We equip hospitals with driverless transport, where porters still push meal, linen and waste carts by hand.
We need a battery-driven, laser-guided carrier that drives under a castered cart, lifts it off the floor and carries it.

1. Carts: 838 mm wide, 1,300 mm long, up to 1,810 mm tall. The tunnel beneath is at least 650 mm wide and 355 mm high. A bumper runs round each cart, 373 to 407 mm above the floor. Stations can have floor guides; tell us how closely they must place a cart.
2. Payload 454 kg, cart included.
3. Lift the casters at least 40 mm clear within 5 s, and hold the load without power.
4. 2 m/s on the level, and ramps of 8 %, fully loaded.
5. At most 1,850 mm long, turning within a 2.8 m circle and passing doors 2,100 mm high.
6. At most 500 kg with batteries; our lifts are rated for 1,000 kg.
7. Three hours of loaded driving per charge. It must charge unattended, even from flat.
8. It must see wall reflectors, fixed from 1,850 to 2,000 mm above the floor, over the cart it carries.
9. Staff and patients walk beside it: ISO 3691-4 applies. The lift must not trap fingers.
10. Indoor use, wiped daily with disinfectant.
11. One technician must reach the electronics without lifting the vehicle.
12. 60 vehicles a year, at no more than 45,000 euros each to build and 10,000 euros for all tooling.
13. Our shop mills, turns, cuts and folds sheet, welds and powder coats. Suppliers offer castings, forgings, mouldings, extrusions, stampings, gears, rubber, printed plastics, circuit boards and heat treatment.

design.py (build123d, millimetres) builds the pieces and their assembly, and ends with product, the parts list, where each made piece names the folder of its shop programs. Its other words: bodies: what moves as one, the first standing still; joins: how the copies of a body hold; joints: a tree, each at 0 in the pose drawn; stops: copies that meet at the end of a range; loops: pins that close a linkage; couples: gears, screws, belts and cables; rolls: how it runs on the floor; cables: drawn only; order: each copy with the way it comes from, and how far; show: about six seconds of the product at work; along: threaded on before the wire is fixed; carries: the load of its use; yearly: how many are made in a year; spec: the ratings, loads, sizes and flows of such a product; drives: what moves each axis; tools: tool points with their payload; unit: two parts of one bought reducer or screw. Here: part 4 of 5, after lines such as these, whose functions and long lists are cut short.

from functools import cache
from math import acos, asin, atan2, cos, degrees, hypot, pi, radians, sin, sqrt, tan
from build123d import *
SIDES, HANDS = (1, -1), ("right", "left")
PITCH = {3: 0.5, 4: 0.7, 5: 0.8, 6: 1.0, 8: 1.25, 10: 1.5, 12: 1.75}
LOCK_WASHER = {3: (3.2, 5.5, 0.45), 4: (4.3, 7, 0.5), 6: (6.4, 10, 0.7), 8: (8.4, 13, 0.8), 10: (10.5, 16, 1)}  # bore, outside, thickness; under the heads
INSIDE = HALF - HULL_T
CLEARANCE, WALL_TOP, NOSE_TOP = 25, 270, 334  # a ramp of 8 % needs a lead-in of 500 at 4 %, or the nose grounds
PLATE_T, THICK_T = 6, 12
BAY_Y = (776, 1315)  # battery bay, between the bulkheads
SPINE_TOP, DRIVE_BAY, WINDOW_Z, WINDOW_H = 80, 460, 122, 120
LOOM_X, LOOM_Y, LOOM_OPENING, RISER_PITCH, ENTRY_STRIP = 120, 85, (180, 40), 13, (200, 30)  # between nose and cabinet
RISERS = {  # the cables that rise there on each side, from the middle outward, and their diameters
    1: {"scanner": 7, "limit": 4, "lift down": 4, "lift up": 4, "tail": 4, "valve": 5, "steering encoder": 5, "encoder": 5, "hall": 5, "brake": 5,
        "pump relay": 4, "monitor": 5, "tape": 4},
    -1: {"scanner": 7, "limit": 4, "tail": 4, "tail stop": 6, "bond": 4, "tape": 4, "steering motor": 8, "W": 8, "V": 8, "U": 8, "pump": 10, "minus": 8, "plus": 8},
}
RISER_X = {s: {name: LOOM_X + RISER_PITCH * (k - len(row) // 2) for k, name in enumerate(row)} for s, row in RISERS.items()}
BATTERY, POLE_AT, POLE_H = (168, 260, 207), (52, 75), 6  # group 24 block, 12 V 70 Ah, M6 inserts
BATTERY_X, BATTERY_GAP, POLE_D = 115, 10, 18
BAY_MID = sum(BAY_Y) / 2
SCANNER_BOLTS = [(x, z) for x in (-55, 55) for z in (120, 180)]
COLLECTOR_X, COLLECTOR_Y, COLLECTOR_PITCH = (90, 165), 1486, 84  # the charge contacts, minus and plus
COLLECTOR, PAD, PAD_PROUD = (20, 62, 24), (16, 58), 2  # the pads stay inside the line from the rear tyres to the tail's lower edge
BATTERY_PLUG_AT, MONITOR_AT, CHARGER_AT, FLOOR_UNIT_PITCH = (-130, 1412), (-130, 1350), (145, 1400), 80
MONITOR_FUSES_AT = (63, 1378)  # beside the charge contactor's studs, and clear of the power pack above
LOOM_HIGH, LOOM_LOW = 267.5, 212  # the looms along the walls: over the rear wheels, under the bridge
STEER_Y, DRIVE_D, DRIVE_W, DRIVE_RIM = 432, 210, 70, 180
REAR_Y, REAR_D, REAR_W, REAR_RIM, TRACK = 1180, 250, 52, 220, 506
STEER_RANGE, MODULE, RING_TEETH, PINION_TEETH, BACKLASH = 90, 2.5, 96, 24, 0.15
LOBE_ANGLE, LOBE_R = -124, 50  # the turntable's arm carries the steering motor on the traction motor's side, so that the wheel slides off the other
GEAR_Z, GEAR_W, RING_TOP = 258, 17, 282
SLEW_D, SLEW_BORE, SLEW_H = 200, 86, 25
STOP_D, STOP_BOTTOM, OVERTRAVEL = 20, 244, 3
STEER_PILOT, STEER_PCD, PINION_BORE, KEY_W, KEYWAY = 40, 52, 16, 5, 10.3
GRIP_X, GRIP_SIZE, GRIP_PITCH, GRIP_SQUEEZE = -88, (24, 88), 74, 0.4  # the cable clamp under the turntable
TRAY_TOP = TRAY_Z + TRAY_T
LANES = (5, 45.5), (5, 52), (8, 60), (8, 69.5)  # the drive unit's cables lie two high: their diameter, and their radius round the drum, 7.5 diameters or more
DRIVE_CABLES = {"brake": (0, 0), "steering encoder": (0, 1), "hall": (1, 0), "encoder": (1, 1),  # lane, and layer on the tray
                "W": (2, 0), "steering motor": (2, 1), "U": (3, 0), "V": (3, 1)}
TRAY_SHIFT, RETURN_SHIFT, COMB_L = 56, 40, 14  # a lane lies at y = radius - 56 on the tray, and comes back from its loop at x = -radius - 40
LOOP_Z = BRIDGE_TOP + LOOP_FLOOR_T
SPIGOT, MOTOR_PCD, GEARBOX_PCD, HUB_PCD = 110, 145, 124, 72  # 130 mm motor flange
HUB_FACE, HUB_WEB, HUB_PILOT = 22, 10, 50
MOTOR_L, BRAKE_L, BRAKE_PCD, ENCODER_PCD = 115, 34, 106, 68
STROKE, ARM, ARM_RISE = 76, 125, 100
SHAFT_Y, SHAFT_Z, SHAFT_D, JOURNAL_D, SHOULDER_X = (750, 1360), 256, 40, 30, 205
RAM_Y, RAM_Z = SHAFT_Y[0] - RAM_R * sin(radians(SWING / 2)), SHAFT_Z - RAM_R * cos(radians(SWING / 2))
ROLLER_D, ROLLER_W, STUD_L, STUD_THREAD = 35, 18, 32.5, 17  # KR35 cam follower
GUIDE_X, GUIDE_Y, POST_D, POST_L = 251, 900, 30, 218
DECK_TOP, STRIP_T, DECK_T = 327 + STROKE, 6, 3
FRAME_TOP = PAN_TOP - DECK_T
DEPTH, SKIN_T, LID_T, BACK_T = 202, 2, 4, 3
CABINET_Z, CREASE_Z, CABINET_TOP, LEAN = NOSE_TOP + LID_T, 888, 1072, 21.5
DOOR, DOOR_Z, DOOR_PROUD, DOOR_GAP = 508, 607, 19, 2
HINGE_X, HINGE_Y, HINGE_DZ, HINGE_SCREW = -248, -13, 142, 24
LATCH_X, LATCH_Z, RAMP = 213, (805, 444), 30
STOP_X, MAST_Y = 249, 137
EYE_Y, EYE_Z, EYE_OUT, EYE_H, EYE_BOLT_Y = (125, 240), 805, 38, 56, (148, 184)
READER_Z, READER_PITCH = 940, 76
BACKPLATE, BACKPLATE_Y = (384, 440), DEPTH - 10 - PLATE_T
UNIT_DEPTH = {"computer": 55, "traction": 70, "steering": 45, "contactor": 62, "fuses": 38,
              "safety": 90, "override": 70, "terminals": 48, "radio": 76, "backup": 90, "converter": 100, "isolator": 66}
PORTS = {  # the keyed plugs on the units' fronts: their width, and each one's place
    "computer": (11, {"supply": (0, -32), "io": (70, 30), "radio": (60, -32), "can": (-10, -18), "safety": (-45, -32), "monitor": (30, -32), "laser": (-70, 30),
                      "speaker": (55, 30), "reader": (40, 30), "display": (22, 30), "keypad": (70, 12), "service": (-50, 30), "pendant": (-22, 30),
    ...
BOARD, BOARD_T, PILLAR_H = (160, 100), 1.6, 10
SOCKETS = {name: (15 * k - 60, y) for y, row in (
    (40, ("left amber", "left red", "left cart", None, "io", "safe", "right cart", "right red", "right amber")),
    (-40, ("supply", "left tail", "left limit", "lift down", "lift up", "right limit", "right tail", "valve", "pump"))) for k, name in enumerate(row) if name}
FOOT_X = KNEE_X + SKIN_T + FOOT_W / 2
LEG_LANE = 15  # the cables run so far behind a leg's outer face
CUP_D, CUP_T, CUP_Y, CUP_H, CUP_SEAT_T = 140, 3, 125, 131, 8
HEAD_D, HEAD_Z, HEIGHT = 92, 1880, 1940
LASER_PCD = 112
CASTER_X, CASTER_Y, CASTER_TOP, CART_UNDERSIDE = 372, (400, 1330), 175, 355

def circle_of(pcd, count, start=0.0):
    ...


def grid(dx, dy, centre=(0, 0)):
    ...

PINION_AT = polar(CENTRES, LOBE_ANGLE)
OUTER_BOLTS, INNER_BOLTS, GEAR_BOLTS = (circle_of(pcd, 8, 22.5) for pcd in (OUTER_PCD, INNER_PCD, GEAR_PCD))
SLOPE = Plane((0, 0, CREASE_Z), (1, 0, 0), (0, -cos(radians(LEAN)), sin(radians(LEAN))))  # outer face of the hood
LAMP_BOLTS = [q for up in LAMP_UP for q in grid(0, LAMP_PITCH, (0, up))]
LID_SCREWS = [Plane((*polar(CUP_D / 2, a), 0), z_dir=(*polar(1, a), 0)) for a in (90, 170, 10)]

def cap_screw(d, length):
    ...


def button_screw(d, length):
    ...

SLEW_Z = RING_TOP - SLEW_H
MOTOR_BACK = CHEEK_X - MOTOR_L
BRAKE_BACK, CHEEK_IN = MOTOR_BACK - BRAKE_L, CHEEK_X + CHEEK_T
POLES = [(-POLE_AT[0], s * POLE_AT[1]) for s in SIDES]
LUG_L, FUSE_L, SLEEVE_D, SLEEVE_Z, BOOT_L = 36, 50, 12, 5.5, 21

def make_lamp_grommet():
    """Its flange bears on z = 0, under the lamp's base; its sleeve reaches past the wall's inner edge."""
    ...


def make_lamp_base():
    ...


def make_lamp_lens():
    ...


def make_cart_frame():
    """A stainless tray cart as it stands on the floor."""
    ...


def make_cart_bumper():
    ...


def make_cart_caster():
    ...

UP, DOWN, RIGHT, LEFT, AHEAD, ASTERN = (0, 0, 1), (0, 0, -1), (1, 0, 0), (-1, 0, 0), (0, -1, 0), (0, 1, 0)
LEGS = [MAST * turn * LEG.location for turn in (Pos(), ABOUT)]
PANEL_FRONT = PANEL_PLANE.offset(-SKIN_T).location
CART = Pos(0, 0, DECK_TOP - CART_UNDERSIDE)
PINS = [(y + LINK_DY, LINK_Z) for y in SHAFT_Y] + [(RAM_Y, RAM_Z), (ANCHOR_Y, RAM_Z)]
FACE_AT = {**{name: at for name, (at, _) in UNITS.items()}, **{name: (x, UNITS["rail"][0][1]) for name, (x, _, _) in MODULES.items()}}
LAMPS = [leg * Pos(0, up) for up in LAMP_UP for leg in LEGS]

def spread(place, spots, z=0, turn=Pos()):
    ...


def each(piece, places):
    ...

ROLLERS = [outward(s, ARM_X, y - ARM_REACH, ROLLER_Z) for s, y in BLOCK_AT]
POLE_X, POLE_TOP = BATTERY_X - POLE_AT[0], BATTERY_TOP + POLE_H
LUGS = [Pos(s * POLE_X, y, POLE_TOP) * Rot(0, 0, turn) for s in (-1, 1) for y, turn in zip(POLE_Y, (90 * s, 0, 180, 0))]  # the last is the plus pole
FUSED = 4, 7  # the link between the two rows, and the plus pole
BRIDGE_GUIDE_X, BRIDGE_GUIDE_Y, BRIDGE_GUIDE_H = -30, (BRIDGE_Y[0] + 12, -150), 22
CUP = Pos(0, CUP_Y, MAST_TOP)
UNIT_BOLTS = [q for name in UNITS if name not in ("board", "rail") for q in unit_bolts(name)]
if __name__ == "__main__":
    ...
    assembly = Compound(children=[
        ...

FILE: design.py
        *each(cap_screw(5, 14), spread(CUP, circle_of(LASER_PCD, 3, 30), CUP_SEAT_T + 8)),  # Laser screw
        *each(make_lamp_grommet(), LAMPS),  # Lamp grommet
        *each(make_lamp_base(), LAMPS),  # Lamp base
        *each(make_lamp_lens(), LAMPS[:2]),  # Amber lens
        *each(make_lamp_lens(), LAMPS[2:]),  # Red lens
        *each(button_screw(4, 20), [q for leg in LEGS for q in spread(leg, LAMP_BOLTS, 16)]),  # Lamp screw

        CART * make_cart_frame(),  # Cart-1
        CART * make_cart_bumper(),  # Cart bumper-1
        *each(make_cart_caster(), [CART * Pos(s * CASTER_X, y) for s in SIDES for y in CASTER_Y]),  # Cart caster
    ])


# ---------------------------------------------------------------- the product
def copies(*names):
    """"Rail*2" gives Rail-1 and Rail-2, "Pin*3-4" Pin-3 and Pin-4, "Floor" Floor-1."""
    found = []
    for name in names:
        piece, _, count = name.partition("*")
        first, _, last = count.rpartition("-")
        found += [name] if name[-1].isdigit() and not count else [f"{piece}-{k}" for k in range(int(first or 1), int(last or 1) + 1)]
    return found


def made(material, finish, *names):
    return {name: {"folder": name.lower().replace(" ", "_"), "material": material, "finish": finish} for name in names}


def bought(what, name, finish, material, grams, *threads, **more):
    return {name: {"bought": what, "finish": finish, "material": material, "grams": grams, **({"threads": list(threads)} if threads else {}), **more}}


def standard(what, *names, **more):
    return {name: {"bought": what, **more} for name in names}


def lock_washers(d, grams, *names):
    what = "ribbed conical lock washer M{}, {} x {} x {}".format(d, *LOCK_WASHER[d])
    return {name: bought(what, name, "zinc steel", "spring steel", grams)[name] for name in names}


def male(d, pitch, z0, z1):
    return {"male": True, "d": d, "pitch": pitch, "from": [0, 0, z0], "to": [0, 0, z1]}


def female(d, spots, plane, depth, pitch=None):
    return [{"male": False, "d": d, "pitch": pitch or PITCH[d], "from": list(plane.from_local_coords((u, v, 0))), "to": list(plane.from_local_coords((u, v, -depth)))} for u, v in spots]


def level(z):
    return Plane.XY.offset(z)


def put(way, travel, *names, **more):
    return {"put": copies(*names) if not names[0].startswith("@") else list(names), "from": list(way), "travel": travel, **more}


def by_door(moves, *names):
    """Into the cabinet through its door."""
    return {"put": copies(*names), "path": [*map(list, moves), [0, -240, 0]]}


def first(*names):
    return {"put": copies(*names)}


def group(name, *steps):
    return {"group": name, "steps": list(steps)}


def joined(how, one, *others):
    return [[one, other, how] for other in copies(*others)]


def paired(how, ones, others):
    return [[a, b, how] for a, b in zip(copies(ones), copies(others))]


def hinge(name, on, moves, at, axis, **more):
    return {"name": name, "type": "hinge", "on": on, "moves": moves, "at": list(at), "axis": list(axis), **more}


WHITE, GREY, BLACK = "#f4f5f7 paint", "#7d8288 paint", "black plastic"
STEEL, STAINLESS, ALUMINIUM = "mild steel S235", "stainless steel 304", "aluminium 6061-T6"
REAR_TYRE, DRIVE_TYRE = "press-on polyurethane tyre 250 x 52 x 220", "press-on polyurethane tyre 210 x 70 x 180"
TRACTION_MOTOR = "brushless motor 48 V 1.5 kW 3000 rpm, 130 flange, with Hall sensors"
TRACTION_ENCODER = "two-channel sin/cos safety encoder, SIL 2 and PL d, 1024 periods, 5 V, with keyed hollow shaft"
HUB_UNIT = "planetary hub gearbox 16:1, 6 kN radial, with lip seal"
STEERING_UNIT = "planetary gearbox 40:1 with 48 V 250 W motor and two-channel multi-turn absolute safety encoder, PL d"
BRAKE_UNIT = "spring-applied brake 24 V 24 W 7 N m, with hand release"
SLEWING_RING = "sealed four-point slewing ring bearing 86 x 200 x 30"
CYLINDER = "hydraulic cylinder 40/25 x 65, 160 bar, with hose-burst valve, base clevis and threaded rod clevis"
POWER_PACK = "hydraulic power pack 48 V 500 W, 1.3 l/min, with motor relay, check, relief and lowering valves and a pressure-compensated flow control"
FOLLOWER = "cam follower KR35-PP"
SCANNER = "safety laser scanner 24 V 19 W, 190 degrees, with switched fields"
LASER = "navigation laser scanner with head motor 24 V 15 W"
MARKER = "marker lamp, LED, 24 V 2 W"
STOP_BUTTON = "emergency stop button 22 mm, three NC contacts 24 V 3 A"
TAIL_BUTTON = "low emergency stop button 22 mm with guard ring, three NC contacts 24 V 3 A"
CHARGE_CONTACT = "flush charge pad 48 V 60 A in its insulator"
TRAY_CART = "stainless tray cart 838 x 1300, tunnel 670 x 355"
M22 = 22, 1.5
RAIL_MODULES = "Safety controller", "Override relays", "Fused terminals", "Radio modem", "Backup supply", "Converter", "Battery isolator"

# Screws and nuts go in with medium threadlocker, but for those in plastics, on the poles or on lock washers, and the lock nuts. The poles' cone washers are left out
pieces = {
    **made(STEEL, WHITE, "Floor", "Right hull", "Left hull", "Rail", "Bulkhead", "Spine", "Front shelf", "Rear shelf", "Nose plate", "Nose wall", "Bridge seat", "Axle boss",
           "Hatch cleat", "Scanner hatch", "Wheel guard"),
    **made(STEEL, GREY, "Bridge", "Bridge rib", "Post arm", "Outrigger"),
    **made(STEEL, "zinc steel", "Scanner bracket", "Pack bracket", "Bearing spacer", "Stop post", "Bearing block", "Drive hub",
           "Switch shim", "Switch plate", "Centring sleeve", "Cable tray"),
    **made("structural steel S355", "zinc steel", "Turntable", "Cheek", "Tie link", "Lift shaft", "Lever", "Lift arm"),
    **made("structural steel S355", GREY, "Track", "Long tube", "Cross tube"),
    **made("alloy steel 42CrMo4", "blackened steel", "Ring gear", "Pinion"),
    **made("alloy steel 42CrMo4", "zinc steel", "Axle", "Pin"),
    **made("hardened shaft steel", "chrome", "Guide post"),
    **made("cast iron", GREY, "Rear hub"),
    **made(STAINLESS, "stainless steel", "Deck pan", "Cart stop", "Latch cam"),
    **made(STAINLESS, WHITE, "Cabinet floor", "Cabinet shell", "Hood", "Cabinet back", "Cabinet top", "Side housing", "Door lip", "Door",
           "Mast face", "Mast outer wall", "Mast inner wall", "Mast foot", "Cup seat", "Cup"),
    **made(ALUMINIUM, WHITE, "Cup lid"),
    **made("aluminium 5052-H32", "#16171a paint", "Operator panel"),
    **made("aluminium 5052-H32", "aluminium", "Backplate"),
    **made("rubber EPDM", "black rubber", "Deck strip", "Edge strip", "Right entry strip", "Left entry strip", "Slot guard"),
    **made("acetal (POM)", BLACK, "Guide block", "Slotted guide block", "Loop floor"),
    **made("foam", "black foam", "Door gasket"),
    **made("PA12", WHITE, "Speaker pod"),
    **made("PA12", "white plastic", "Cable clamp", "Cable drum", "Loop cover", "Battery clamp"),
    **made("FR4", "green", "IO board"),

    **bought(REAR_TYRE, "Rear tyre", "#3b3027 plastic", "TPU", 560), **bought(REAR_TYRE, "Rear band", "steel", "steel", 860),
    **bought(DRIVE_TYRE, "Drive tyre", "#3b3027 plastic", "TPU", 630), **bought(DRIVE_TYRE, "Drive band", "steel", "steel", 950),
    **bought("ball bearing 6206-2RS", "Wheel bearing inner", "steel", "steel", 80),
    **bought("ball bearing 6206-2RS", "Wheel bearing outer", "steel", "steel", 120),
    **bought(SLEWING_RING, "Slewing ring outer", "steel", "steel", 2600, *female(8, OUTER_BOLTS, level(SLEW_H), 18)),
    **bought(SLEWING_RING, "Slewing ring inner", "steel", "steel", 1900),
    **bought(TRACTION_MOTOR, "Traction motor case", "#23262b paint", "aluminium", 1700, *female(5, circle_of(BRAKE_PCD, 3, 90), level(MOTOR_BACK + 10), 10)),
    **bought(TRACTION_MOTOR, "Traction stator", "copper", "steel", 3600),
    **bought(TRACTION_MOTOR, "Traction rotor", "steel", "steel", 2400),
    **bought(BRAKE_UNIT, "Brake", "zinc steel", "steel", 2000, *female(3, circle_of(ENCODER_PCD, 2), level(BRAKE_BACK + 8), 8)),
    **bought(BRAKE_UNIT, "Brake disc", "dark grey paint", "steel", 220),
    **bought(TRACTION_ENCODER, "Traction encoder", BLACK, "aluminium", 150),
    **bought(TRACTION_ENCODER, "Encoder hub", "steel", "steel", 35),
    **bought(HUB_UNIT, "Hub gearbox case", "blackened steel", "steel", 3300),
    **bought(HUB_UNIT, "Hub gearbox input", "steel", "steel", 130),
    **bought(HUB_UNIT, "Hub gearbox output", "steel", "steel", 1700, *female(8, circle_of(HUB_PCD, 6), level(HUB_FACE), 12)),
    **bought(STEERING_UNIT, "Steering gearbox", "blackened steel", "steel", 900, *female(5, circle_of(STEER_PCD, 4, LOBE_ANGLE + 45), level(0), 10)),
    **bought(STEERING_UNIT, "Steering motor", "#23262b paint", "steel", 2600),
    **bought(STEERING_UNIT, "Steering rotor", "copper", "steel", 1200),
    **bought(STEERING_UNIT, "Steering output", "steel", "steel", 250),
    **bought(STEERING_UNIT, "Steering encoder", BLACK, "aluminium", 150),
    **bought("inductive proximity switch 24 V, flush, 5 mm range", "Proximity switch", "orange plastic", "PBT-GF30", 25),
    **bought(CYLINDER, "Cylinder barrel", "#23262b paint", "steel", 1700),
    **bought(CYLINDER, "Cylinder rod", "chrome", "steel", 1200),
    **bought(POWER_PACK, "Power pack", "#2f4f7f paint", "aluminium", 6500, *female(6, grid(24, 60), Plane.YZ.offset(50), 12)),
    **bought(FOLLOWER, "Follower stud", "steel", "steel", 100, male(16, 1.5, STUD_L - STUD_THREAD, STUD_L)),
    **bought(FOLLOWER, "Follower roller", "steel", "steel", 70),
    **bought("self-lubricating wrapped bronze bush 30 x 34 x 30", "Shaft bush", "bronze", "bronze", 50),
    **bought("thick washer DIN 7349 M6", "Guide washer", "zinc steel", "steel", 5),
    **lock_washers(3, 0.06, "Encoder lock washer"), **lock_washers(4, 0.1, "Reader lock washer", "Rail lock washer", "Leaf lock washer", "Hinge lock washer"),
    **lock_washers(6, 0.3, "Pack lock washer", "Bracket lock washer", "Foot lock washer"),
    **lock_washers(8, 0.5, "Earth lock washer", "Mast lock washer"), **lock_washers(10, 0.9, "Cabinet lock washer"),
    **bought("flanged compression limiter for M4, 6 x 7", "Lug sleeve", "zinc steel", "steel", 1),
    **bought("mudguard washer 6.4 x 30 x 1.5, stainless", "Skirt washer", "stainless steel", STAINLESS, 8),
    **bought("flanged button screw ISO 7380-2 M6x16, stainless", "Skirt screw", "stainless steel", STAINLESS, 5, male(6, 1, 0, -16)),
    **bought("slotted levelling bush M10 x 12 with flange and M6 bore", "Levelling bush", "zinc steel", "steel", 10, male(10, 1.5, -2, -14), *female(6, [(0, 0)], level(0), 14)),
    **bought("low-head socket screw DIN 7984 M8x20, 10.9", "Outer ring screw", "blackened steel", "steel", 11, male(8, 1.25, 0, -20)),
    **bought("low-head socket screw DIN 7984 M6x20, 10.9", "Ring gear screw", "blackened steel", "steel", 6, male(6, 1, 0, -20)),
    **bought("PTFE-lined wrapped bush 16 x 18 x 12", "Pin bush", "bronze", "bronze", 5),
    **bought("sealed lead-acid battery 12 V 70 Ah, with handle", "Battery", "#4a4d52 plastic", "ABS", 22700, *female(6, POLES, level(BATTERY[2] + POLE_H), 12)),
    **bought("sleeved ring lug 16 mm2, M6", "Battery lug", "red plastic", "copper", 12),
    **bought("battery terminal fuse 58 V 100 A, with insulated holder", "Terminal fuse", "red plastic", "copper", 60),
    **bought("push-on terminal boot for an 18 mm pole and 16 mm2 lug", "Pole boot", "black rubber", "rubber", 6),
    **bought("battery monitor 18 to 60 V with two supply inputs, 150 A shunt, temperature probe, contactor output and CAN", "Battery monitor", BLACK, "PBT-GF30", 250),
    **bought("sealed charge contactor 48 V 50 A, coil 48 V", "Charge contactor", BLACK, "PA6", 300),
    **bought("covered two-way blade fuse holder 58 V, fuses 2 and 2 A", "Monitor fuses", BLACK, "PA6", 40),
    **bought("two-pole battery plug and socket 175 A", "Battery plug", "blue plastic", "PC", 300),
    **bought(CHARGE_CONTACT, "Charge contact", BLACK, "PA6", 70), **bought(CHARGE_CONTACT, "Charge pad", "copper", "copper", 65),
    **bought(SCANNER, "Safety scanner", "#e6c200 paint", "aluminium", 2700, *female(6, SCANNER_BOLTS, Plane.XZ.offset(12), 12)),
    **bought(SCANNER, "Scanner optics", BLACK, "PC", 600),
    **bought("self-adhesive tape switch 24 V, four wires", "Tape switch", "black rubber", "PVC", 170),
    **bought("self-adhesive cable holder with releasable tie", "Loom holder", BLACK, "PA6", 4),
    **bought("self-adhesive cable guide ring", "Bridge guide", BLACK, "PA6", 4),
    **bought("ribbed rubber plug for a 68 hole", "Window cap", "black rubber", "rubber", 16),
    **bought("ribbed plug for 40 x 20 tube", "Tube plug", BLACK, "HDPE", 5),
    **bought("oval sleeve grommet 46 x 14", "Mast grommet", "black rubber", "rubber", 5),
    **bought("sleeve grommet for a 10 hole, 6 bore", "Lamp grommet", "black rubber", "rubber", 0.6),
    **bought("self-adhesive rubber edge trim for 2 mm sheet, 5 x 8, cut to 18", "Edge trim", "black rubber", "rubber", 0.6),
    **bought("tail lamp, LED, 24 V 2 W", "Tail lamp", "#b01818 plastic", "PC", 70),
    **bought("blanking plug M30x1.5", "Nose plug", BLACK, "PA6", 12, male(30, 1.5, 0, -14)),
    **bought("lock nut M30x1.5", "Nose plug nut", BLACK, "PA6", 4, *female(30, [(0, 0)], level(5), 5, 1.5)),
    **bought("photoelectric sensor 24 V 1 W", "Cart sensor", BLACK, "ABS", 90, *female(4, grid(EYE_BOLT_Y[1] - EYE_BOLT_Y[0], 0), level(9), 9)),
    **bought("barcode reader 24 V 4 W", "Barcode reader", "#2a5caa paint", "aluminium", 300, *female(4, grid(READER_PITCH, 0), level(9), 9)),
    **bought(STOP_BUTTON, "Stop button", "chrome", "zinc", 90, male(*M22, 0, -16)),
    **bought(STOP_BUTTON, "Stop head", "#c4121c plastic", "PA6", 15),
    **bought(TAIL_BUTTON, "Tail stop button", "#e6c200 plastic", "PA6", 80, male(*M22, 0, -16)),
    **bought(TAIL_BUTTON, "Tail stop head", "#c4121c plastic", "PA6", 12),
    **bought("push button 22 mm 24 V 2 A", "Reset button", "stainless steel", "steel", 40, male(*M22, 0, -14)),
    **bought("weld stud ISO 13918 PT M4x10, stainless", "Weld stud", "stainless steel", STAINLESS, 1, male(4, 0.7, -1.5, -10)),
    **bought("flange nut DIN 6923 M4, stainless", "Stud nut", "stainless steel", STAINLESS, 1, *female(4, [(0, 0)], level(4.6), 4.6)),
    **bought("panel nut M22x1.5", "Panel nut", "zinc steel", "steel", 10, *female(22, [(0, 0)], level(5), 5, 1.5)),
    **bought("whip antenna 2.4 GHz", "Antenna", BLACK, "ABS", 30, male(12, 1, 0, -14)),
    **bought("panel nut M12x1", "Antenna nut", "zinc steel", "brass", 5, *female(12, [(0, 0)], level(4), 4, 1)),
    **bought("loudspeaker 8 ohm 5 W", "Speaker", BLACK, "steel", 160),
    **bought("display module 320 x 240, 24 V 6 W", "Display", "aluminium", "aluminium", 350),
    **bought("display module 320 x 240, 24 V 6 W", "Screen", "#1c1a10 plastic", "glass", 40),
    **bought("self-adhesive keypad, 24 keys", "Keypad", "#e4e6ea plastic", "PC", 30),
    **bought("self-adhesive keypad, 24 keys", "Keys", BLACK, "PC", 10),
    **bought("key switch 22 mm 60 V 2 A, four positions, the outer two sprung", "Key switch", "chrome", "zinc", 70, male(*M22, 0, -14)),
    **bought("service port socket 22 mm", "Service socket", "dark grey plastic", "PA6", 20, male(*M22, 0, -14)),
    **bought("pendant socket 22 mm, 12 poles", "Pendant socket", "#5b6794 plastic", "PA6", 30, male(*M22, 0, -14)),
    **bought("pilot lamp M8, LED, 24 V 0.2 W", "Pilot lamp", "#55585c plastic", "brass", 4, male(8, 1.25, 0, -10)),
    **bought("vehicle computer 24 V 15 W", "Vehicle computer", "aluminium", "aluminium", 1300),
    **bought("traction amplifier 48 V, 45 A, 110 A peak, with safe torque off, logic supply and brake output", "Traction amplifier", "#23262b paint", "aluminium", 1900),
    **bought("steering amplifier 48 V, 8 A, 20 A peak, with safe torque off and logic supply", "Steering amplifier", "#23262b paint", "aluminium", 600),
    **bought("DC-DC converter 48 V to 24 V 240 W, with enable input and low-voltage cut-off", "Converter", "aluminium", "aluminium", 600),
    **bought("contactor 48 V 125 A, coil 24 V, with mirror contact and precharge resistor", "Main contactor", BLACK, "PA6", 500),
    **bought("fuse block with return bar, 58 V, fuses 80, 25, 20 and 10 A", "Fuse block", "dark grey plastic", "PA6", 350),
    **bought("DIN rail 35 x 7.5", "DIN rail", "zinc steel", "steel", 125),
    **bought("modular safety controller 24 V 8 W, with scanner link, two safe encoder inputs with copy outputs, and relay outputs", "Safety controller", "#e6c200 plastic", "PA6", 800),
    **bought("relay module 24 V 1 W, two double changeover relays 6 A", "Override relays", "light grey plastic", "PA6", 120),
    **bought("DC UPS module 24 V 2 A, with 1.3 Ah battery", "Backup supply", "dark grey plastic", "PA6", 900),
    **bought("lockable battery isolator switch 60 V 125 A", "Battery isolator", "#c4121c plastic", "PA6", 250),
    **bought("fused terminal block 24 V 10 A, 12 ways", "Fused terminals", "light grey plastic", "PA6", 180),
    **bought("radio modem 24 V 4 W", "Radio modem", "#2a5caa plastic", "PA6", 250),
    **bought("hexagon pillar M3x10, male and female", "Board pillar", "brass", "brass", 2, male(3, 0.5, 0, -6), *female(3, [(0, 0)], level(PILLAR_H), 7)),
    **bought("concealed hinge, 90 degrees", "Hinge leaf", "zinc steel", "steel", 60, *female(4, [(HINGE_SCREW, s * HINGE_SCREW) for s in SIDES], Plane.XZ.offset(4), 4)),
    **bought("concealed hinge, 90 degrees", "Hinge foot", "zinc steel", "steel", 50, *female(4, [(27, s * 6) for s in SIDES], Plane.XZ.offset(-8), 5)),
    **bought("lift-and-turn compression latch with detent", "Latch body", "#2b2a26 paint", "zinc", 70, male(*M22, 0, -18)),
    **bought("lift-and-turn compression latch with detent", "Latch handle", "#6b6448 paint", "zinc", 45, *female(5, [(0, 0)], level(-12), 12)),
    **bought(LASER, "Laser base", "#1b1b1d paint", "aluminium", 1900),
    **bought(LASER, "Laser head", "#1b1b1d paint", "aluminium", 450),
    **bought(MARKER, "Lamp base", BLACK, "ABS", 25),
    **bought(MARKER, "Amber lens", "#e2560f plastic", "PC", 20),
    **bought(MARKER, "Red lens", "#c4121c plastic", "PC", 20),
    **bought(TRAY_CART, "Cart", "stainless steel", "steel", 62000, prop=True),
    **bought(TRAY_CART, "Cart bumper", "#2238d8 plastic", "PVC", 2000, prop=True),
    **bought(TRAY_CART, "Cart caster", "#55585c plastic", "PA6", 1500, prop=True),

    **standard("ISO4762 M3x6", "Board screw"), **standard("ISO4762 M3x8", "Encoder screw"),
    **standard("ISO4762 M4x8", "Sensor screw", "Speaker screw", "Rail screw"), **standard("ISO4762 M4x10", "Unit screw"), **standard("ISO4762 M4x20", "Switch screw"),
    **standard("ISO4762 M4x12", "Drum screw"), **standard("ISO4762 M4x14", "Cover screw"),
    **standard("ISO4762 M4x25", "Limit screw"), **standard("ISO4762 M5x12", "Switch plate screw", "Floor unit screw"),
    **standard("ISO4762 M5x10", "Cam screw"), **standard("ISO4762 M5x14", "Laser screw"), **standard("ISO4762 M5x20", "Gearmotor screw"),
    **standard("ISO4762 M5x30", "Tray screw"), **standard("ISO4762 M5x40", "Brake screw"),
    **standard("ISO4762 M6x10", "Foot screw"), **standard("ISO4762 M6x12", "Contact screw", "Pole screw"), **standard("ISO4762 M6x14", "Backplate screw", "Scanner screw", "Pack screw"),
    **standard("ISO4762 M6x20", "Gearbox screw"), **standard("ISO4762 M6x30", "Plug screw"),
    **standard("ISO4762 M6x35", "Guide screw"),  # 4 N m, on acetal
    **standard("ISO4762 M8x14", "Mast screw"), **standard("ISO4762 M8x20", "Hub screw"), **standard("ISO4762 M8x25", "Inner ring screw", "Motor screw"),
    **standard("ISO4762 M10x16", "Cabinet screw"), **standard("ISO4762 M10x30", "Bridge screw", "Block screw"), **standard("ISO4762 M12x75", "Axle screw"),
    **standard("ISO7380 M3x10", "Display screw"), **standard("ISO7380 M4x6", "Leaf screw", "Hinge screw"),
    **standard("ISO7380 M4x10", "Reader screw"), **standard("ISO7380 M4x12", "Tail lamp screw"), **standard("ISO7380 M4x20", "Lamp screw"),
    **standard("ISO7380 M8x16", "Earth screw"),
    **standard("ISO10642 M3x10", "Lid screw", finish=WHITE), **standard("ISO10642 M10x30", "Stop post screw"), **standard("ISO10642 M12x40", "Post screw"),
    **standard("TAPPING 2.9x13", "Pod screw"), **standard("ISO10642 M6x16", "Hatch screw"),
    **standard("STANDOFF M6x10", "Standoff"), **standard("ROD M8x240", "Clamp rod"),
    **standard("ISO4032 M3", "Display nut"), **standard("ISO4032 M8", "Earth nut"), **standard("ISO7040 M8", "Clamp nut"),
    **standard("ISO4035 M8", "Pilot nut"), **standard("ISO4032 M16x1.5", "Follower nut"),
    **standard("ISO7089 M5", "Cam washer"), **standard("ISO7089 M8", "Clamp washer"), **standard("ISO7089 M16", "Link washer", "Follower washer"),
    **standard("DIN6799 12", "Pin clip", "Pinion clip"),
}

bodies = {
    "chassis": ["Floor-1"],
    "steering unit": copies("Turntable", "Slewing ring inner", "Inner ring screw*8", "Cheek", "Centring sleeve", "Cable clamp", "Cable tray", "Tray screw*2",
                            "Cable drum", "Lug sleeve*2", "Drum screw*2", "Steering gearbox", "Steering motor", "Steering encoder",
                            "Gearmotor screw*4", "Hub gearbox case", "Gearbox screw*8", "Traction motor case", "Traction stator", "Motor screw*4", "Brake",
                            "Brake screw*3", "Traction encoder", "Encoder lock washer*2", "Encoder screw*2"),
    "steering pinion": copies("Pinion", "Steering output", "Pinion clip"),
    "steering rotor": copies("Steering rotor"),
    "drive wheel": copies("Drive hub", "Drive band", "Drive tyre", "Hub gearbox output", "Hub screw*6"),
    "traction rotor": copies("Traction rotor", "Hub gearbox input", "Brake disc", "Encoder hub"),
    "right wheel": copies("Rear hub-1", "Rear band-1", "Rear tyre-1", "Wheel bearing outer-1", "Wheel bearing outer-3"),
    "left wheel": copies("Rear hub-2", "Rear band-2", "Rear tyre-2", "Wheel bearing outer-2", "Wheel bearing outer-4"),
    "deck": copies("Long tube*2", "Tube plug*4", "Cross tube*4", "Track*4", "Post arm*2", "Guide post*2", "Post screw*2", "Outrigger*4", "Deck pan", "Cart stop",
                   "Deck strip*2", "Edge strip*2", "Levelling bush*4", "Skirt washer*4", "Skirt screw*4"),
    "front crank": copies("Lift shaft-1", "Lever-1", "Lift arm*2", "Pin bush-1", "Pin bush-3", "Follower stud*2", "Follower washer*2", "Follower nut*2"),
    "rear crank": copies("Lift shaft-2", "Lever-2", "Lift arm*3-4", "Pin bush-2", "Follower stud*3-4", "Follower washer*3-4", "Follower nut*3-4"),
    "tie links": copies("Tie link*2", "Pin*2", "Pin clip*4", "Link washer*4"),
    "cylinder": copies("Cylinder barrel", "Pin-4", "Pin clip*7-8"),
    "piston": copies("Cylinder rod", "Pin-3", "Pin clip*5-6"),
    **{f"roller {k}": [f"Follower roller-{k}"] for k in range(1, 5)},
    "laser head": copies("Laser head"),
    "door": copies("Door", "Door gasket", "Hinge leaf*2", "Leaf lock washer*4", "Leaf screw*4", "Latch body*2", "Panel nut*8-9"),
    **{name: [f"{piece}-{k}" for piece in ("Latch handle", "Latch cam", "Cam screw", "Cam washer")] for k, name in ((1, "upper latch"), (2, "lower latch"))},
    "cart": copies("Cart", "Cart bumper", "Cart caster*4"),
}

# Frame, bridge, turntable and lift are MIG welded; deck, cabinet and mast are TIG welded and dressed flush.
joins = [
    *joined("weld", "Floor-1", "Right hull", "Left hull", "Rail*2", "Bulkhead*2", "Spine", "Hatch cleat*2"),
    *[j for k in (1, 2) for j in joined("weld", f"Bulkhead-{k}", "Rail*2", "Spine")],
    *[j for k, hull in ((1, "Right hull"), (2, "Left hull")) for j in (
        *joined("weld", f"Rail-{k}", f"Axle boss-{k}", f"Front shelf-{k}", f"Rear shelf-{k}"),
        *joined("weld", f"{hull}-1", f"Front shelf-{k}", f"Rear shelf-{k}", f"Bridge seat-{k}", f"Wheel guard-{k}", "Nose plate", "Nose wall"),
        *joined("glue", f"{hull}-1", f"Tape switch-{k}", f"Loom holder*{5 * k - 4}-{5 * k}"), *joined("glue", f"Wheel guard-{k}", f"Edge trim*{2 * k - 1}-{2 * k}"))],
    ["Left hull-1", "Tape switch-1", "glue"], ["Right hull-1", "Left hull-1", "weld"], ["Nose plate-1", "Nose wall-1", "weld"], ["Bridge-1", "Bridge rib-1", "weld"],
    *joined("glue", "Bridge-1", "Bridge guide*2"), ["Bridge-1", "Window cap-1", "press"], *joined("glue", "Slot guard-1", "Nose wall", "Nose plate"),
    ["Turntable-1", "Cheek-1", "weld"], ["Turntable-1", "Centring sleeve-1", "press"],
    *paired("press", "Rear hub*2", "Rear band*2"), *paired("press", "Rear hub*2", "Wheel bearing outer*2"), *paired("press", "Rear hub*2", "Wheel bearing outer*3-4"),
    ["Drive hub-1", "Drive band-1", "press"],
    *joined("weld", "Lift shaft-1", "Lever-1", "Lift arm*2"), *joined("weld", "Lift shaft-2", "Lever-2", "Lift arm*3-4"),
    *joined("press", "Lever-1", "Pin bush-1", "Pin bush-3"), ["Lever-2", "Pin bush-2", "press"], ["Spine-1", "Pin bush-4", "press"],
    *paired("press", "Bearing block*4", "Shaft bush*4"),
    *joined("weld", "Long tube-1", "Cross tube*4", "Track-1", "Track-3", "Post arm-1", "Outrigger*2"),
    *joined("weld", "Long tube-2", "Cross tube*4", "Track-2", "Track-4", "Post arm-2", "Outrigger*3-4"),
    *paired("press", "Long tube*2", "Tube plug*2"), *paired("press", "Long tube*2", "Tube plug*3-4"),
    *[j for k, poles in enumerate(("5-6", "7-8", "1-2", "3-4"), 1) for j in joined("press", f"Battery-{k}", f"Pole boot*{poles}")],
    ["Deck pan-1", "Cart stop-1", "weld"], *joined("glue", "Deck pan-1", "Deck strip*2", "Edge strip*2"),
    *joined("weld", "Cabinet shell-1", "Cabinet floor", "Hood", "Cabinet back", "Door lip", "Side housing*2"),
    *joined("weld", "Cabinet back-1", "Cabinet floor", "Hood", "Cabinet top"), ["Hood-1", "Cabinet top-1", "weld"],
    *joined("press", "Cabinet back-1", "Standoff*4"), *joined("weld", "Hood-1", "Weld stud*6"),
    ["Operator panel-1", "Keypad-1", "glue"], ["Door-1", "Door gasket-1", "glue"],
    *joined("glue", "Cabinet floor-1", "Right entry strip*2", "Left entry strip*2"), *paired("press", "Mast foot*2", "Mast grommet*2"),
    *paired("press", "Mast outer wall*2", "Lamp grommet*2"), *paired("press", "Mast outer wall*2", "Lamp grommet*3-4"),
    *joined("snap", "DIN rail-1", *RAIL_MODULES),
    *[j for k in (1, 2) for j in joined("weld", f"Mast face-{k}", "Mast outer wall*2", "Mast inner wall*2", "Mast foot*2", "Cup seat")],
    *paired("weld", "Mast inner wall*2", "Mast foot*2"), ["Mast inner wall-1", "Mast inner wall-2", "weld"], ["Cup seat-1", "Cup-1", "weld"],
]

PINION_AXIS = (PINION_AT[0], STEER_Y + PINION_AT[1], GEAR_Z)
WHEEL_AXIS = (0, STEER_Y, DRIVE_D / 2)
joints = [
    hinge("steering", "chassis", "steering unit", (0, STEER_Y, SLEW_Z + SLEW_H / 2), UP, range=[-STEER_RANGE, STEER_RANGE]),
    hinge("drive wheel", "steering unit", "drive wheel", WHEEL_AXIS, RIGHT),
    hinge("right wheel", "chassis", "right wheel", (TRACK / 2, REAR_Y, REAR_D / 2), RIGHT),
    hinge("left wheel", "chassis", "left wheel", (-TRACK / 2, REAR_Y, REAR_D / 2), RIGHT),
    {"name": "lift", "type": "slide", "on": "chassis", "moves": "deck", "at": [0, GUIDE_Y, FRAME_TOP], "axis": UP, "range": [-STROKE, 0]},
    hinge("laser head", "chassis", "laser head", (0, CUP_Y, HEAD_Z), UP),
    hinge("steering pinion", "steering unit", "steering pinion", PINION_AXIS, UP),
    hinge("steering rotor", "steering unit", "steering rotor", PINION_AXIS, UP),
    hinge("traction rotor", "steering unit", "traction rotor", WHEEL_AXIS, RIGHT),
    hinge("front crank", "chassis", "front crank", (0, SHAFT_Y[0], SHAFT_Z), RIGHT),
    hinge("rear crank", "chassis", "rear crank", (0, SHAFT_Y[1], SHAFT_Z), RIGHT),
    hinge("tie links", "front crank", "tie links", (0, *PINS[0]), RIGHT),
    hinge("cylinder", "chassis", "cylinder", (0, *PINS[3]), RIGHT),
    {"name": "piston", "type": "slide", "on": "cylinder", "moves": "piston", "at": [0, RAM_Y, RAM_Z], "axis": AHEAD},
    *[hinge(f"roller {k + 1}", "front crank" if k < 2 else "rear crank", f"roller {k + 1}", at.position, RIGHT) for k, at in enumerate(ROLLERS)],
    *[hinge(name, "door", name, (LATCH_X, -DOOR_PROUD, z), ASTERN, range=[0, 90], holds_by=[f"Latch handle-{k}", f"Latch body-{k}"])
      for k, name, z in zip((1, 2), ("upper latch", "lower latch"), LATCH_Z)],
    hinge("door", "chassis", "door", (HINGE_X, HINGE_Y, DOOR_Z), DOWN, range=[0, 90], after={"upper latch": 90, "lower latch": 90}, holds_by="hand"),
    {"name": "cart", "type": "slide", "on": "deck", "moves": "cart", "at": [0, GUIDE_Y, DECK_TOP], "axis": UP, "range": [0, 100], "loose": True},
]

NORMAL, INWARD = tuple(SLOPE.z_dir), tuple(-SLOPE.z_dir)
SIDE_WAYS = ((1, RIGHT, LEFT), (2, LEFT, RIGHT))  # copy, outward, inward
LEG_WAYS = [tuple(Plane(leg).z_dir) for leg in LEGS]
# Service: four screws free the deck pan, which opens switches, poles, pump and rear scanner; four nuts then free the lift frame, for batteries and drive unit.
# All three wheels, the steering gearmotor and the front scanner come out through the floor, and all that is in the cabinet through its door.
order = [
    first("Floor"), put(UP, 30, "Hatch cleat*2"), put(UP, 200, "Spine"), put(AHEAD, 30, "Bulkhead-1"), put(ASTERN, 30, "Bulkhead-2"),
    *[step for k, out, _ in SIDE_WAYS for step in (
        group(f"rail {k}", first(f"Rail-{k}"), put(out, 30, f"Axle boss-{k}")), put(UP, 250, f"@rail {k}"), put(UP, 50, f"Front shelf-{k}", f"Rear shelf-{k}"))],
    group("left hull", first("Left hull"), put(RIGHT, 40, "Bridge seat-2", "Wheel guard-2")), put(UP, 320, "@left hull"),
    group("right hull", first("Right hull"), put(LEFT, 40, "Bridge seat-1", "Wheel guard-1")), put(UP, 320, "@right hull"),
    put(UP, 100, "Nose wall"), put(UP, 30, "Nose plate"), put(RIGHT, 20, "Pin bush-4"), put(ASTERN, 10, "Slot guard"),
    put(AHEAD, 30, "Nose plug"), put(ASTERN, 20, "Nose plug nut"), put(LEFT, 30, "Earth screw"), put(RIGHT, 20, "Earth lock washer"), put(RIGHT, 20, "Earth nut"),
    put(AHEAD, 15, "Edge trim-1", "Edge trim-3"), put(ASTERN, 15, "Edge trim-2", "Edge trim-4"),
    *[{"put": copies(names), "path": [[x, 0, 0], [0, 0, 150]]} for names, x in (("Loom holder*5", -30), ("Loom holder*6-10", 30))],
    put(RIGHT, 20, "Tape switch-1"), put(LEFT, 20, "Tape switch-2"), put(ASTERN, 30, "Tail lamp*2"), put(ASTERN, 40, "Tail lamp screw*4"),
    put(ASTERN, 50, "Tail stop button", "Tail stop head"), put(AHEAD, 50, "Panel nut-10"),

    *[step for k, out, inward in SIDE_WAYS for step in (
        group(f"wheel {k}", first(f"Rear hub-{k}"), put(inward, 60, f"Rear band-{k}", f"Rear tyre-{k}"), put(inward, 30, f"Wheel bearing outer-{k}", f"Wheel bearing inner-{k}"),
              put(out, 50, f"Bearing spacer-{k}"), put(out, 30, f"Wheel bearing outer-{k + 2}", f"Wheel bearing inner-{k + 2}")),
        put(DOWN, 260, f"@wheel {k}"), put(out, 90, f"Axle-{k}"), put(out, 100, f"Axle screw-{k}"))],

    *[put(UP, 60, f"Charge contact-{k}", f"Charge pad-{k}") for k in (1, 2)],
    put(UP, 60, "Battery plug", "Battery monitor", "Charge contactor", "Monitor fuses"), put(UP, 40, "Contact screw*4", "Plug screw*2", "Floor unit screw*6"),
    *[group(f"scanner {k}", first(f"Safety scanner-{k}", f"Scanner optics-{k}"), *[put(way, 30, name) for name in (*holder, f"Scanner screw*{4 * k - 3}-{4 * k}")])
      for k, way, *holder in ((1, ASTERN, "Scanner hatch"), (2, AHEAD, "Scanner bracket", "Bracket lock washer*4"))],
    put(DOWN, 230, "@scanner 1"), put(DOWN, 24, "Hatch screw*4"), put(UP, 300, "@scanner 2"),
    group("power pack", first("Power pack"), put(RIGHT, 30, "Pack bracket"), put(RIGHT, 30, "Pack lock washer*4"), put(RIGHT, 30, "Pack screw*4")),
    put(UP, 300, "@power pack"), put(UP, 300, "Foot lock washer*4"), put(UP, 300, "Foot screw*4"),

    group("turntable", first("Cheek"), put(UP, 30, "Turntable"), put(UP, 30, "Centring sleeve"),
          put(DOWN, 30, "Cable clamp"), put(LEFT, 120, "Cable tray"), put(DOWN, 40, "Tray screw*2"),
          put(RIGHT, 60, "Hub gearbox case", "Hub gearbox input", "Hub gearbox output"), put(RIGHT, 40, "Gearbox screw*8"),
          put(LEFT, 60, "Traction motor case", "Traction stator", "Traction rotor"), put(LEFT, 40, "Motor screw*4"),
          put(LEFT, 60, "Brake", "Brake disc"), put(LEFT, 50, "Brake screw*3"), put(LEFT, 30, "Traction encoder", "Encoder hub"),
          put(LEFT, 20, "Encoder lock washer*2"), put(LEFT, 20, "Encoder screw*2"), put(UP, 40, "Slewing ring inner", "Slewing ring outer"), put(UP, 40, "Inner ring screw*8")),
    group("drive unit", first("Bridge"), put(DOWN, 30, "Bridge rib"), put(DOWN, 30, "Ring gear", "Stop post*2", "Switch shim*2"), put(DOWN, 30, "Proximity switch*2"),
          put(UP, 40, "Ring gear screw*8", "Stop post screw*2", "Bridge guide*2"), put(DOWN, 30, "Limit screw*4"),
          put(DOWN, 60, "@turntable"), put(UP, 40, "Outer ring screw*8"),
          put(UP, 100, "Cable drum"), put(UP, 100, "Lug sleeve*2"), put(UP, 100, "Drum screw*2"),
          put(UP, 30, "Loop floor"), put(UP, 30, "Loop cover"), put(UP, 30, "Lug sleeve*3-6"), put(UP, 30, "Cover screw*4")),
    put(UP, 400, "@drive unit"), put(UP, 40, "Bridge screw*8"),
    put(DOWN, 280, "Steering gearbox", "Steering motor", "Steering rotor", "Steering output", "Steering encoder"), put(UP, 70, "Gearmotor screw*4"),
    put(UP, 50, "Pinion"), put(LEFT, 25, "Pinion clip"), put(UP, 30, "Window cap"),
    group("drive wheel", first("Drive hub"), put(RIGHT, 80, "Drive band", "Drive tyre")),
    {"put": ["@drive wheel"], "path": [[70, 0, 0], [0, 0, -220]]}, put(RIGHT, 30, "Hub screw*6"),

    *[group(f"block {k}", first(f"Bearing block-{k}"), put(RIGHT, 40, f"Shaft bush-{k}")) for k in range(1, 5)],
    *[group(f"crank {k}", first(f"Lift shaft-{k}"), put(RIGHT, 260, f"Lever-{k}"), put(RIGHT, 70, f"Lift arm-{2 * k - 1}"), put(LEFT, 70, f"Lift arm-{2 * k}"),
            put(RIGHT, 20, *bushes), put(RIGHT, 40, f"@block {2 * k - 1}"), put(LEFT, 40, f"@block {2 * k}"))
      for k, bushes in ((1, ("Pin bush-1", "Pin bush-3")), (2, ("Pin bush-2",)))],

    group("linkage", first("Tie link-1"), put(LEFT, 60, "Pin*2"), put(LEFT, 40, "Link washer-1", "Link washer-3"), put(LEFT, 60, "@crank 1"), put(LEFT, 60, "@crank 2"),
          put(LEFT, 30, "Link washer-2", "Link washer-4"), put(LEFT, 30, "Tie link-2"), put(ASTERN, 80, "Cylinder barrel", "Cylinder rod"),
          put(LEFT, 55, "Pin-3"), put(UP, 25, "Pin clip*6")),
    put(UP, 250, "@linkage"), put(UP, 40, "Block screw*8"), put(LEFT, 55, "Pin-4"), put(UP, 150, "Pin clip*7-8"),
    put(UP, 60, "Guide block", "Slotted guide block"), put(UP, 20, "Guide washer*8"), put(UP, 40, "Guide screw*8"),
    group("lift switches", first("Switch plate"), put(AHEAD, 30, "Proximity switch*3-4"), put(AHEAD, 30, "Switch screw*4")),
    {"put": ["@lift switches"], "path": [[0, 35, 0], [0, 0, 250]]}, put(ASTERN, 30, "Switch plate screw*2"),
    {"put": copies("Battery-2", "Battery-4"), "path": [[0, -150, 0], [0, 0, 300]]}, put(UP, 300, "Battery-1", "Battery-3"),
    put(UP, 240, "Clamp rod*2"), put(UP, 50, "Battery clamp*2"), put(UP, 20, "Clamp washer*2"), put(UP, 20, "Clamp nut*2"),
    put(UP, 30, "Battery lug*6", "Terminal fuse*2"), put(UP, 30, "Pole screw*8"), put(UP, 30, "Pole boot*8"),

    group("lift frame", first("Long tube-1"), put(LEFT, 30, "Cross tube*4"), put(LEFT, 30, "Long tube-2"),
          put(RIGHT, 30, "Track-1", "Track-3", "Post arm-1", "Outrigger*2"), put(LEFT, 30, "Track-2", "Track-4", "Post arm-2", "Outrigger*3-4"),
          put(DOWN, 30, "Guide post*2"), put(UP, 50, "Post screw*2"), put(AHEAD, 20, "Tube plug*2"), put(ASTERN, 20, "Tube plug*3-4"),
          put(RIGHT, 20, "Levelling bush*2"), put(LEFT, 20, "Levelling bush*3-4")),
    put(UP, 150, "@lift frame"),
    *[step for k, (_, out, inward) in enumerate(2 * SIDE_WAYS, 1) for step in (
        put(inward, 60, f"Follower stud-{k}", f"Follower roller-{k}"), put(out, 20, f"Follower washer-{k}"), put(out, 20, f"Follower nut-{k}"))],

    group("mast", first("Mast face-1"), put(ASTERN, 30, "Mast inner wall-1"), put(ASTERN, 30, "Mast inner wall-2"), put(ASTERN, 30, "Mast foot*2"),
          put(ASTERN, 30, "Mast outer wall*2"), put(ASTERN, 30, "Mast face-2"), put(UP, 30, "Cup seat"), put(UP, 30, "Cup"),
          put(UP, 140, "Laser base", "Laser head"), put(UP, 140, "Laser screw*3"), put(UP, 90, "Cup lid"),
          *[put(plane.z_dir, 20, f"Lid screw-{k + 1}") for k, plane in enumerate(LID_SCREWS)],
          *[step for k, way in zip((1, 2), LEG_WAYS) for step in (
              put(way, 20, f"Lamp grommet-{k}", f"Lamp grommet-{k + 2}"),
              put(way, 30, f"Lamp base-{k}", f"Amber lens-{k}"), put(way, 30, f"Lamp base-{k + 2}", f"Red lens-{k}"), put(way, 40, f"Lamp screw*{4 * k - 3}-{4 * k}"))]),
    group("panel", first("Operator panel"), put(NORMAL, 40, "Display", "Screen"), put(NORMAL, 20, "Keypad", "Keys"),
          put(NORMAL, 40, "Display screw*4", "Service socket", "Key switch", "Pendant socket", "Pilot lamp*3"), put(INWARD, 40, "Display nut*4", "Panel nut*5-7", "Pilot nut*3")),
    group("backplate", first("Backplate"),
          put(AHEAD, 30, "Vehicle computer", "Traction amplifier", "Steering amplifier", "Main contactor", "Fuse block", "DIN rail", "Board pillar*4"),
          put(AHEAD, 30, "Rail lock washer*2"), put(AHEAD, 30, f"Unit screw*{len(UNIT_BOLTS)}", "Rail screw*2", "IO board"), put(AHEAD, 20, "Board screw*4", *RAIL_MODULES)),
    group("hood", first("Hood"), put(INWARD, 20, "Weld stud*6")),
    group("cabinet", first("Cabinet shell"), put(DOWN, 30, "Cabinet floor"), put(UP, 30, "@hood"), put(ASTERN, 30, "Cabinet back"), put(UP, 30, "Cabinet top"),
          put(RIGHT, 30, "Side housing-1"), put(LEFT, 30, "Side housing-2"), put(AHEAD, 20, "Door lip"), put(ASTERN, 20, "Standoff*4"),
          *[put(UP, 20, f"Right entry strip-{k}", f"Left entry strip-{k}") for k in (1, 2)]),
    put(UP, 100, "@cabinet"),
    *[by_door([(0, 0, 30), (80 - 80 * k, 0, 40)], f"Cabinet {piece}*{2 * k + 1}-{2 * k + 2}") for k in range(3) for piece in ("lock washer", "screw")],
    put(UP, 50, "@mast"), by_door([(0, 0, -300)], "Mast lock washer*4"), by_door([(0, 0, -300)], "Mast screw*4", "Mast grommet*2"), put(ASTERN, 120, "Cart sensor*2"),
    put(UP, 60, "Stop button-1", "Stop head-1"), put(UP, 60, "Stop button-2", "Stop head-2"), put(UP, 30, "Antenna*2", "Speaker pod"),
    by_door([(0, 0, -320)], "Antenna nut*2", "Pod screw*2", "Speaker"), by_door([(0, 0, -320)], "Speaker screw*4"),
    *[step for k, out, (x, _, _) in SIDE_WAYS for step in (
        by_door([(140 * x, 0, 0)], f"Sensor screw*{2 * k - 1}-{2 * k}"), by_door([(0, 0, -60), (100 * x, 0, -240)], f"Panel nut-{k}"),
        put(out, 40, f"Reset button-{k}"), by_door([(140 * x, 0, 0), (0, 0, -240)], f"Panel nut-{k + 2}"))],
    {"put": ["@panel"], "path": [[38 * v for v in INWARD], [0, 20, -250], [0, -220, 0]]},
    by_door([[20 * v for v in INWARD], (0, 0, -260)], "Stud nut*6"),
    by_door([(0, -10, 0), (0, 0, -200)], "Barcode reader"), put(ASTERN, 15, "Reader lock washer*2"), put(ASTERN, 15, "Reader screw*2"),
    put(AHEAD, 250, "@backplate"), put(AHEAD, 240, "Backplate screw*4"),
    put(AHEAD, 30, "Hinge foot-1", "Hinge leaf-1"), put(AHEAD, 30, "Hinge foot-2", "Hinge leaf-2"),
    *[by_door([(0, 20, 0), (60, 0, 0)], name) for name in ("Hinge lock washer*4", "Hinge screw*4")],
    group("door", first("Door"), put(ASTERN, 30, "Door gasket"),
          *[put(AHEAD, 40, f"Latch body-{k}", f"Latch handle-{k}") for k in (1, 2)], put(ASTERN, 30, "Panel nut*8-9"),
          put(ASTERN, 10, "Latch cam*2"), put(ASTERN, 10, "Cam washer*2"), put(ASTERN, 20, "Cam screw*2")),
    {"put": ["@door"], "path": [[-7.5, 0, 0], [0, -60, 0]]}, put(AHEAD, 20, "Leaf lock washer*4"), put(AHEAD, 20, "Leaf screw*4"),

    group("deck", first("Deck pan"), put(AHEAD, 30, "Cart stop"), put(UP, 20, "Deck strip*2", "Edge strip*2")), put(UP, 160, "@deck"),
    *[put(out, 20, f"{piece}*{2 * k - 1}-{2 * k}") for k, out, _ in SIDE_WAYS for piece in ("Skirt washer", "Skirt screw")],
    put(UP, 100, "Cart", "Cart bumper", "Cart caster*4"),
]


def cable(d, *corners, finish="black rubber", body="chassis", until=None):
    """A cable along straight runs with round bends; a corner's fourth number is its radius. Its first points, up to corner until, lie on body."""
    points, radii, through = [Vector(tuple(c)[:3]) for c in corners], [tuple(c)[3:] for c in corners], []
    ways = [(b - a).normalized() for a, b in zip(points, points[1:])]
    turns = [0, *[tan(radians(u.get_angle(v)) / 2) for u, v in zip(ways, ways[1:])], 0]
    room = [(b - a).length / max(s + t, 1e-6) for a, b, s, t in zip(points, points[1:], turns, turns[1:])]
    for k, point in enumerate(points):
        near = range(max(k - 1, 0), min(k + 1, len(ways)))
        cut = min(radii[k] or (5 * d, *[0.97 * room[n] for n in near])) * turns[k]
        for n in near if cut > 0.5 else near[:1]:
            at = point + ways[n] * (cut if n == k else -cut)
            if not through or (at - Vector(through[-1][1])).length > 0.2:
                through.append([body if until is not None and k <= until else "chassis", [round(v, 1) for v in at], [round(v, 3) for v in ways[n]]])
    return {"d": d, "finish": finish, "through": through}


def plug(unit, port, lane):
    """The last two corners of a cable that ends at a unit's plug or the board's socket; it comes in at y = lane."""
    (dx, dz), y = (SOCKETS[port], BACKPLATE_Y - PILLAR_H - BOARD_T) if unit == "board" else (PORTS[unit][1][port], BACKPLATE_Y - UNIT_DEPTH[unit])
    x, z = FACE_AT[unit]
    return (x + dx, lane, z + dz), (x + dx, y, z + dz)


def rise(s, name, low=255, high=395):
    """Up from the nose, through that cable's hole in the entry strips."""
    return [(s * RISER_X[s][name], LOOM_Y, z) for z in (low, NOSE_TOP - THICK_T, CABINET_Z + STRIP_T + 4, high)]


def loom(s, dx, dz, start=1470):
    """Forward along a side wall, dx from it, through the holders and the wheel guard's trough."""
    return [(s * (INSIDE - dx), y, z + dz) for y, z in ((start, LOOM_HIGH), (690, LOOM_HIGH), (600, LOOM_LOW), (170, LOOM_LOW))]


def steered(name, lead, end, finish):
    """From the steering unit through its clamp, up the drum's neck and into the drum's comb; so far nothing moves in it. Then a rolling loop, flat on the bridge:
    a quarter turn round the drum, astern, round a U and ahead into the cover's comb. Steering winds it on or off and rolls the U along; it bends in one plane,
    and nothing twists or crosses. From there it lies fast, through the guide rings into the nose."""
    lane, layer = DRIVE_CABLES[name]
    (d, r), s = LANES[lane], 1 if name in RISERS[1] else -1
    y, low, high = STEER_Y + r - TRAY_SHIFT, TRAY_TOP + (layer + 0.5) * d - GRIP_SQUEEZE / 2, LOOP_Z + (1.5 - layer) * d
    up, flat, u = (high - low) / 2, r - TRAY_SHIFT / 2, r + RETURN_SHIFT / 2  # the radii of the two standing bends, and of the U
    on_unit = [*lead(y, low), (up - COMB_L, y, low, up), (up - COMB_L, y, high, up), (-flat - COMB_L, y, high, flat), (-flat - COMB_L, STEER_Y - r, high, flat), (0, STEER_Y - r, high)]
    start = STEER_Y + 4
    far = start + r * radians(STEER_RANGE + OVERTRAVEL) / 2 + u
    aside = r - (LANES[0][1] + LANES[-1][1]) / 2  # from the bundle's middle
    back, ahead, slant = -r - RETURN_SHIFT, BRIDGE_GUIDE_X - aside, STEER_Y - 42 - aside * tan(radians(22.5))
    down, out = DEPTH - (45 if lane in (1, 2) else 30), s * RISER_X[s][name]  # the outer lanes turn off first
    on_hull = [(r, start, high), (r, far, high, u), (back, far, high, u), (back, slant, high, 50 + aside), (ahead, slant - (ahead - back), high, 50 - aside),
               (ahead, down, high), (out, down, high - 40), (out, down, 165), *rise(s, name, 165), *end]
    turning = cable(d, *on_unit, finish=finish, body="steering unit", until=len(on_unit))
    return {**turning, "through": turning["through"] + cable(d, *on_hull)["through"]}


def in_leg(k, y, *ups):
    """Down inside a leg of the mast and through its foot."""
    s = SIDES[k]
    return *[tuple((LEGS[k] * Pos(s * y, up, -LEG_LANE)).position) for up in (*ups, 60)], (s * FOOT_X, MAST_Y + y, CABINET_TOP + 16), (s * FOOT_X, MAST_Y + y, 940)


def behind_panel(x, y, depth):
    return [tuple((PANEL_FRONT * Pos(x, y, -z)).position) for z in (depth, depth + 30)]


def link(d, start, end, lane, finish):
    return cable(d, *plug(*start, lane)[::-1], *plug(*end, lane), finish=finish)


LUG_END = [(at * Pos(0, FUSE_L if k in FUSED else LUG_L, SLEEVE_Z)).position for k, at in enumerate(LUGS)]
CONTACT_END = [(x, COLLECTOR_Y - COLLECTOR[1] / 2, 48) for x in COLLECTOR_X]
RED, ORANGE, SIGNAL, SAFETY = "red rubber", "orange rubber", "grey rubber", "yellow rubber"
MOTOR_X, MOTOR_Y = PINION_AT[0], STEER_Y + PINION_AT[1]
MOTOR_LEAD_X = -135  # the steering motor's lead clears the bridge's rib at full lock and on to the stop post

# Supply rails. The 8 mm leads, but for the steering motor's, are single cores of 16 mm2; most other cables hold both their go and return cores.
#   48 V, 100 A: four batteries in series, with a fuse in the link between the rows > terminal fuse > plug > isolator (behind the door) > fuse block > main contactor >
#                fuse block's switched bar > traction amplifier (80 A fuse; 45 A, 110 A peak), steering amplifier (20 A fuse; 8 A, 20 A peak) and pump motor (25 A fuse; 15 A).
#                All return over its bar, the plug and the battery monitor's shunt. The converter (10 A fuse) hangs ahead of the contactor.
#   48 V, 20 A:  station > floor pads > charge contactor > plug > batteries. The battery monitor feeds itself and the contactor's coil from the plus pad, and
#                otherwise runs on the batteries. It closes the contactor when it finds the station's voltage, and opens it when they are full or hot or the current
#                stops. That needs neither key, isolator, converter nor computer, so a flat or switched-off vehicle charges once it stands on its station.
#                Both of the monitor's supplies are tapped at the contactor's studs, each through a 2 A fuse.
#   24 V, 10 A:  converter > fused terminals > computer, IO board, safety controller, both amplifiers' logic, radio and backup supply. The controller feeds the
#                scanners and both encoders, and the computer the laser, reader and display. These loads come to 190 W. No motor of a main axis runs on this rail.
#                The key enables the converter, which cuts off under 42 V; without it the contactor is open and the brake on.
#   24 V, 2 A:   backup supply > key switch > third contacts of all three stop buttons (the tail's by way of the controller's terminals) > override relays.
#                Held to one side, the key lifts the brake of a dead vehicle; held to the other, it opens the lowering valve.
#   5 V, 0.04 A: the IO board's own regulator. The traction amplifier feeds the Hall sensors. One lead bonds the backplate to the hull's earth screw.
# Drivers and inputs
#   Traction motor and its Hall sensors: traction amplifier. Steering motor: steering amplifier. Both talk CAN with the computer.
#   Both encoders go straight to the safety controller, which checks their two channels against each other and passes a copy on to each amplifier.
#                The traction amplifier also trips when its copy and the Hall sensors disagree.
#   Brake (1 A): the safety controller switches its plus, the traction amplifier its minus, so it also falls in at every halt and on any fault of the drive.
#                It gives 112 N m at the wheel: 1.2 m/s2 with the full load, and 1.5 times what an 8 % ramp asks. The amplifier brakes no harder.
#   Safety controller: stop buttons, tape switches, reset buttons, both scanners and both encoders; each amplifier's safe cable takes its torque off. It picks the
#                scanners' fields by speed, direction and steering angle, allows the narrow docking field under 0.3 m/s only, and limits the speed in curves to
#                0.5 m/s2 sideways. Past 20 degrees of lock it allows 0.3 m/s, and the amplifier its rated torque; the station's guides set a cart within 10 of the
#                middle. The hardest stop then puts at most 1.17 m/s2 across the line from drive wheel to rear wheel, where the full load lifts a wheel at 1.61.
#                A scanner ramps the drive down, then takes the torque off and sets the brake; the contactor stays closed.
#                A stop button or tape switch also opens the main contactor, whose mirror contact is watched, until a reset button is pressed.
#                Every stop opens the "lift" contacts, which feed the IO board's lowering valve (0.8 A) and pump relay. The computer reads what has tripped.
#   Lamps, lowering valve and pump relay: IO board. It reads the lift and steering switches and the cart sensors, and reports by RS-485.
#   Laser, barcode reader, display, keypad, sockets, pilot lamps, speaker and radio: computer. It reads the battery monitor by CAN.
cables = [
    *[cable(8, LUG_END[a], LUG_END[b], finish=RED) for a, b in ((0, 4), (1, 2), (5, 6))],
    cable(8, LUG_END[7], (POLE_X, BAY_Y[1] + 16, LUG_END[7].Z), (POLE_X, BAY_Y[1] + 16, 44), (10, 1376, 44), (-50, 1392, 44), (-80, 1392, 44), finish=RED),
    cable(8, LUG_END[3], (-POLE_X, BAY_Y[1] + 16, LUG_END[3].Z), (-POLE_X, BAY_Y[1] + 16, 150), (-110, MONITOR_AT[1], 110), (-110, MONITOR_AT[1], 65)),
    cable(8, (-150, MONITOR_AT[1] + 18, 44), (-150, BATTERY_PLUG_AT[1] - 27, 44)),
    cable(8, CONTACT_END[0], (COLLECTOR_X[0], 1428, 48), (BATTERY_PLUG_AT[0] + 50, 1428, 48)),
    cable(8, CONTACT_END[1], (COLLECTOR_X[1], CHARGER_AT[1] + 22, 48), finish=RED),
    cable(8, (CHARGER_AT[0] - 33, CHARGER_AT[1], 60), (60, CHARGER_AT[1], 60), (-40, 1406, 48), (-80, 1406, 48), finish=RED),
    *[cable(4, (CHARGER_AT[0] - 33, MONITOR_FUSES_AT[1] + 7, z), (MONITOR_FUSES_AT[0] + 33, MONITOR_FUSES_AT[1] + 7, z), finish=RED)
      for z in (47, 54)],  # taps from the station's stud and from the batteries' stud
    cable(5, (MONITOR_FUSES_AT[0] - 33, MONITOR_FUSES_AT[1], 54), (-10, MONITOR_FUSES_AT[1], 54), (-55, MONITOR_AT[1] + 10, 56), (MONITOR_AT[0] + 33, MONITOR_AT[1] + 10, 56),
          finish=RED),  # the monitor's two fused supplies
    cable(5, (MONITOR_AT[0] + 33, MONITOR_AT[1], 56), (CHARGER_AT[0], MONITOR_AT[1], 56), (CHARGER_AT[0], CHARGER_AT[1] - 22, 56), finish=SIGNAL),  # coil
    cable(3, (-130, MONITOR_AT[1], 65), (-130, MONITOR_AT[1], WINDOW_Z), (-130, BAY_MID + BATTERY[1] + BATTERY_GAP / 2, WINDOW_Z), finish=SIGNAL),  # temperature probe
    cable(5, (MONITOR_AT[0] + 33, MONITOR_AT[1] - 10, 56), (-40, 1338, 62), (180, 1338, 70), (192, 1426, 100), (250, 1426, 150), (262, 1426, 250), *loom(1, 11, 3, 1400),
          *rise(1, "monitor"), *plug("computer", "monitor", 66), finish=SIGNAL),
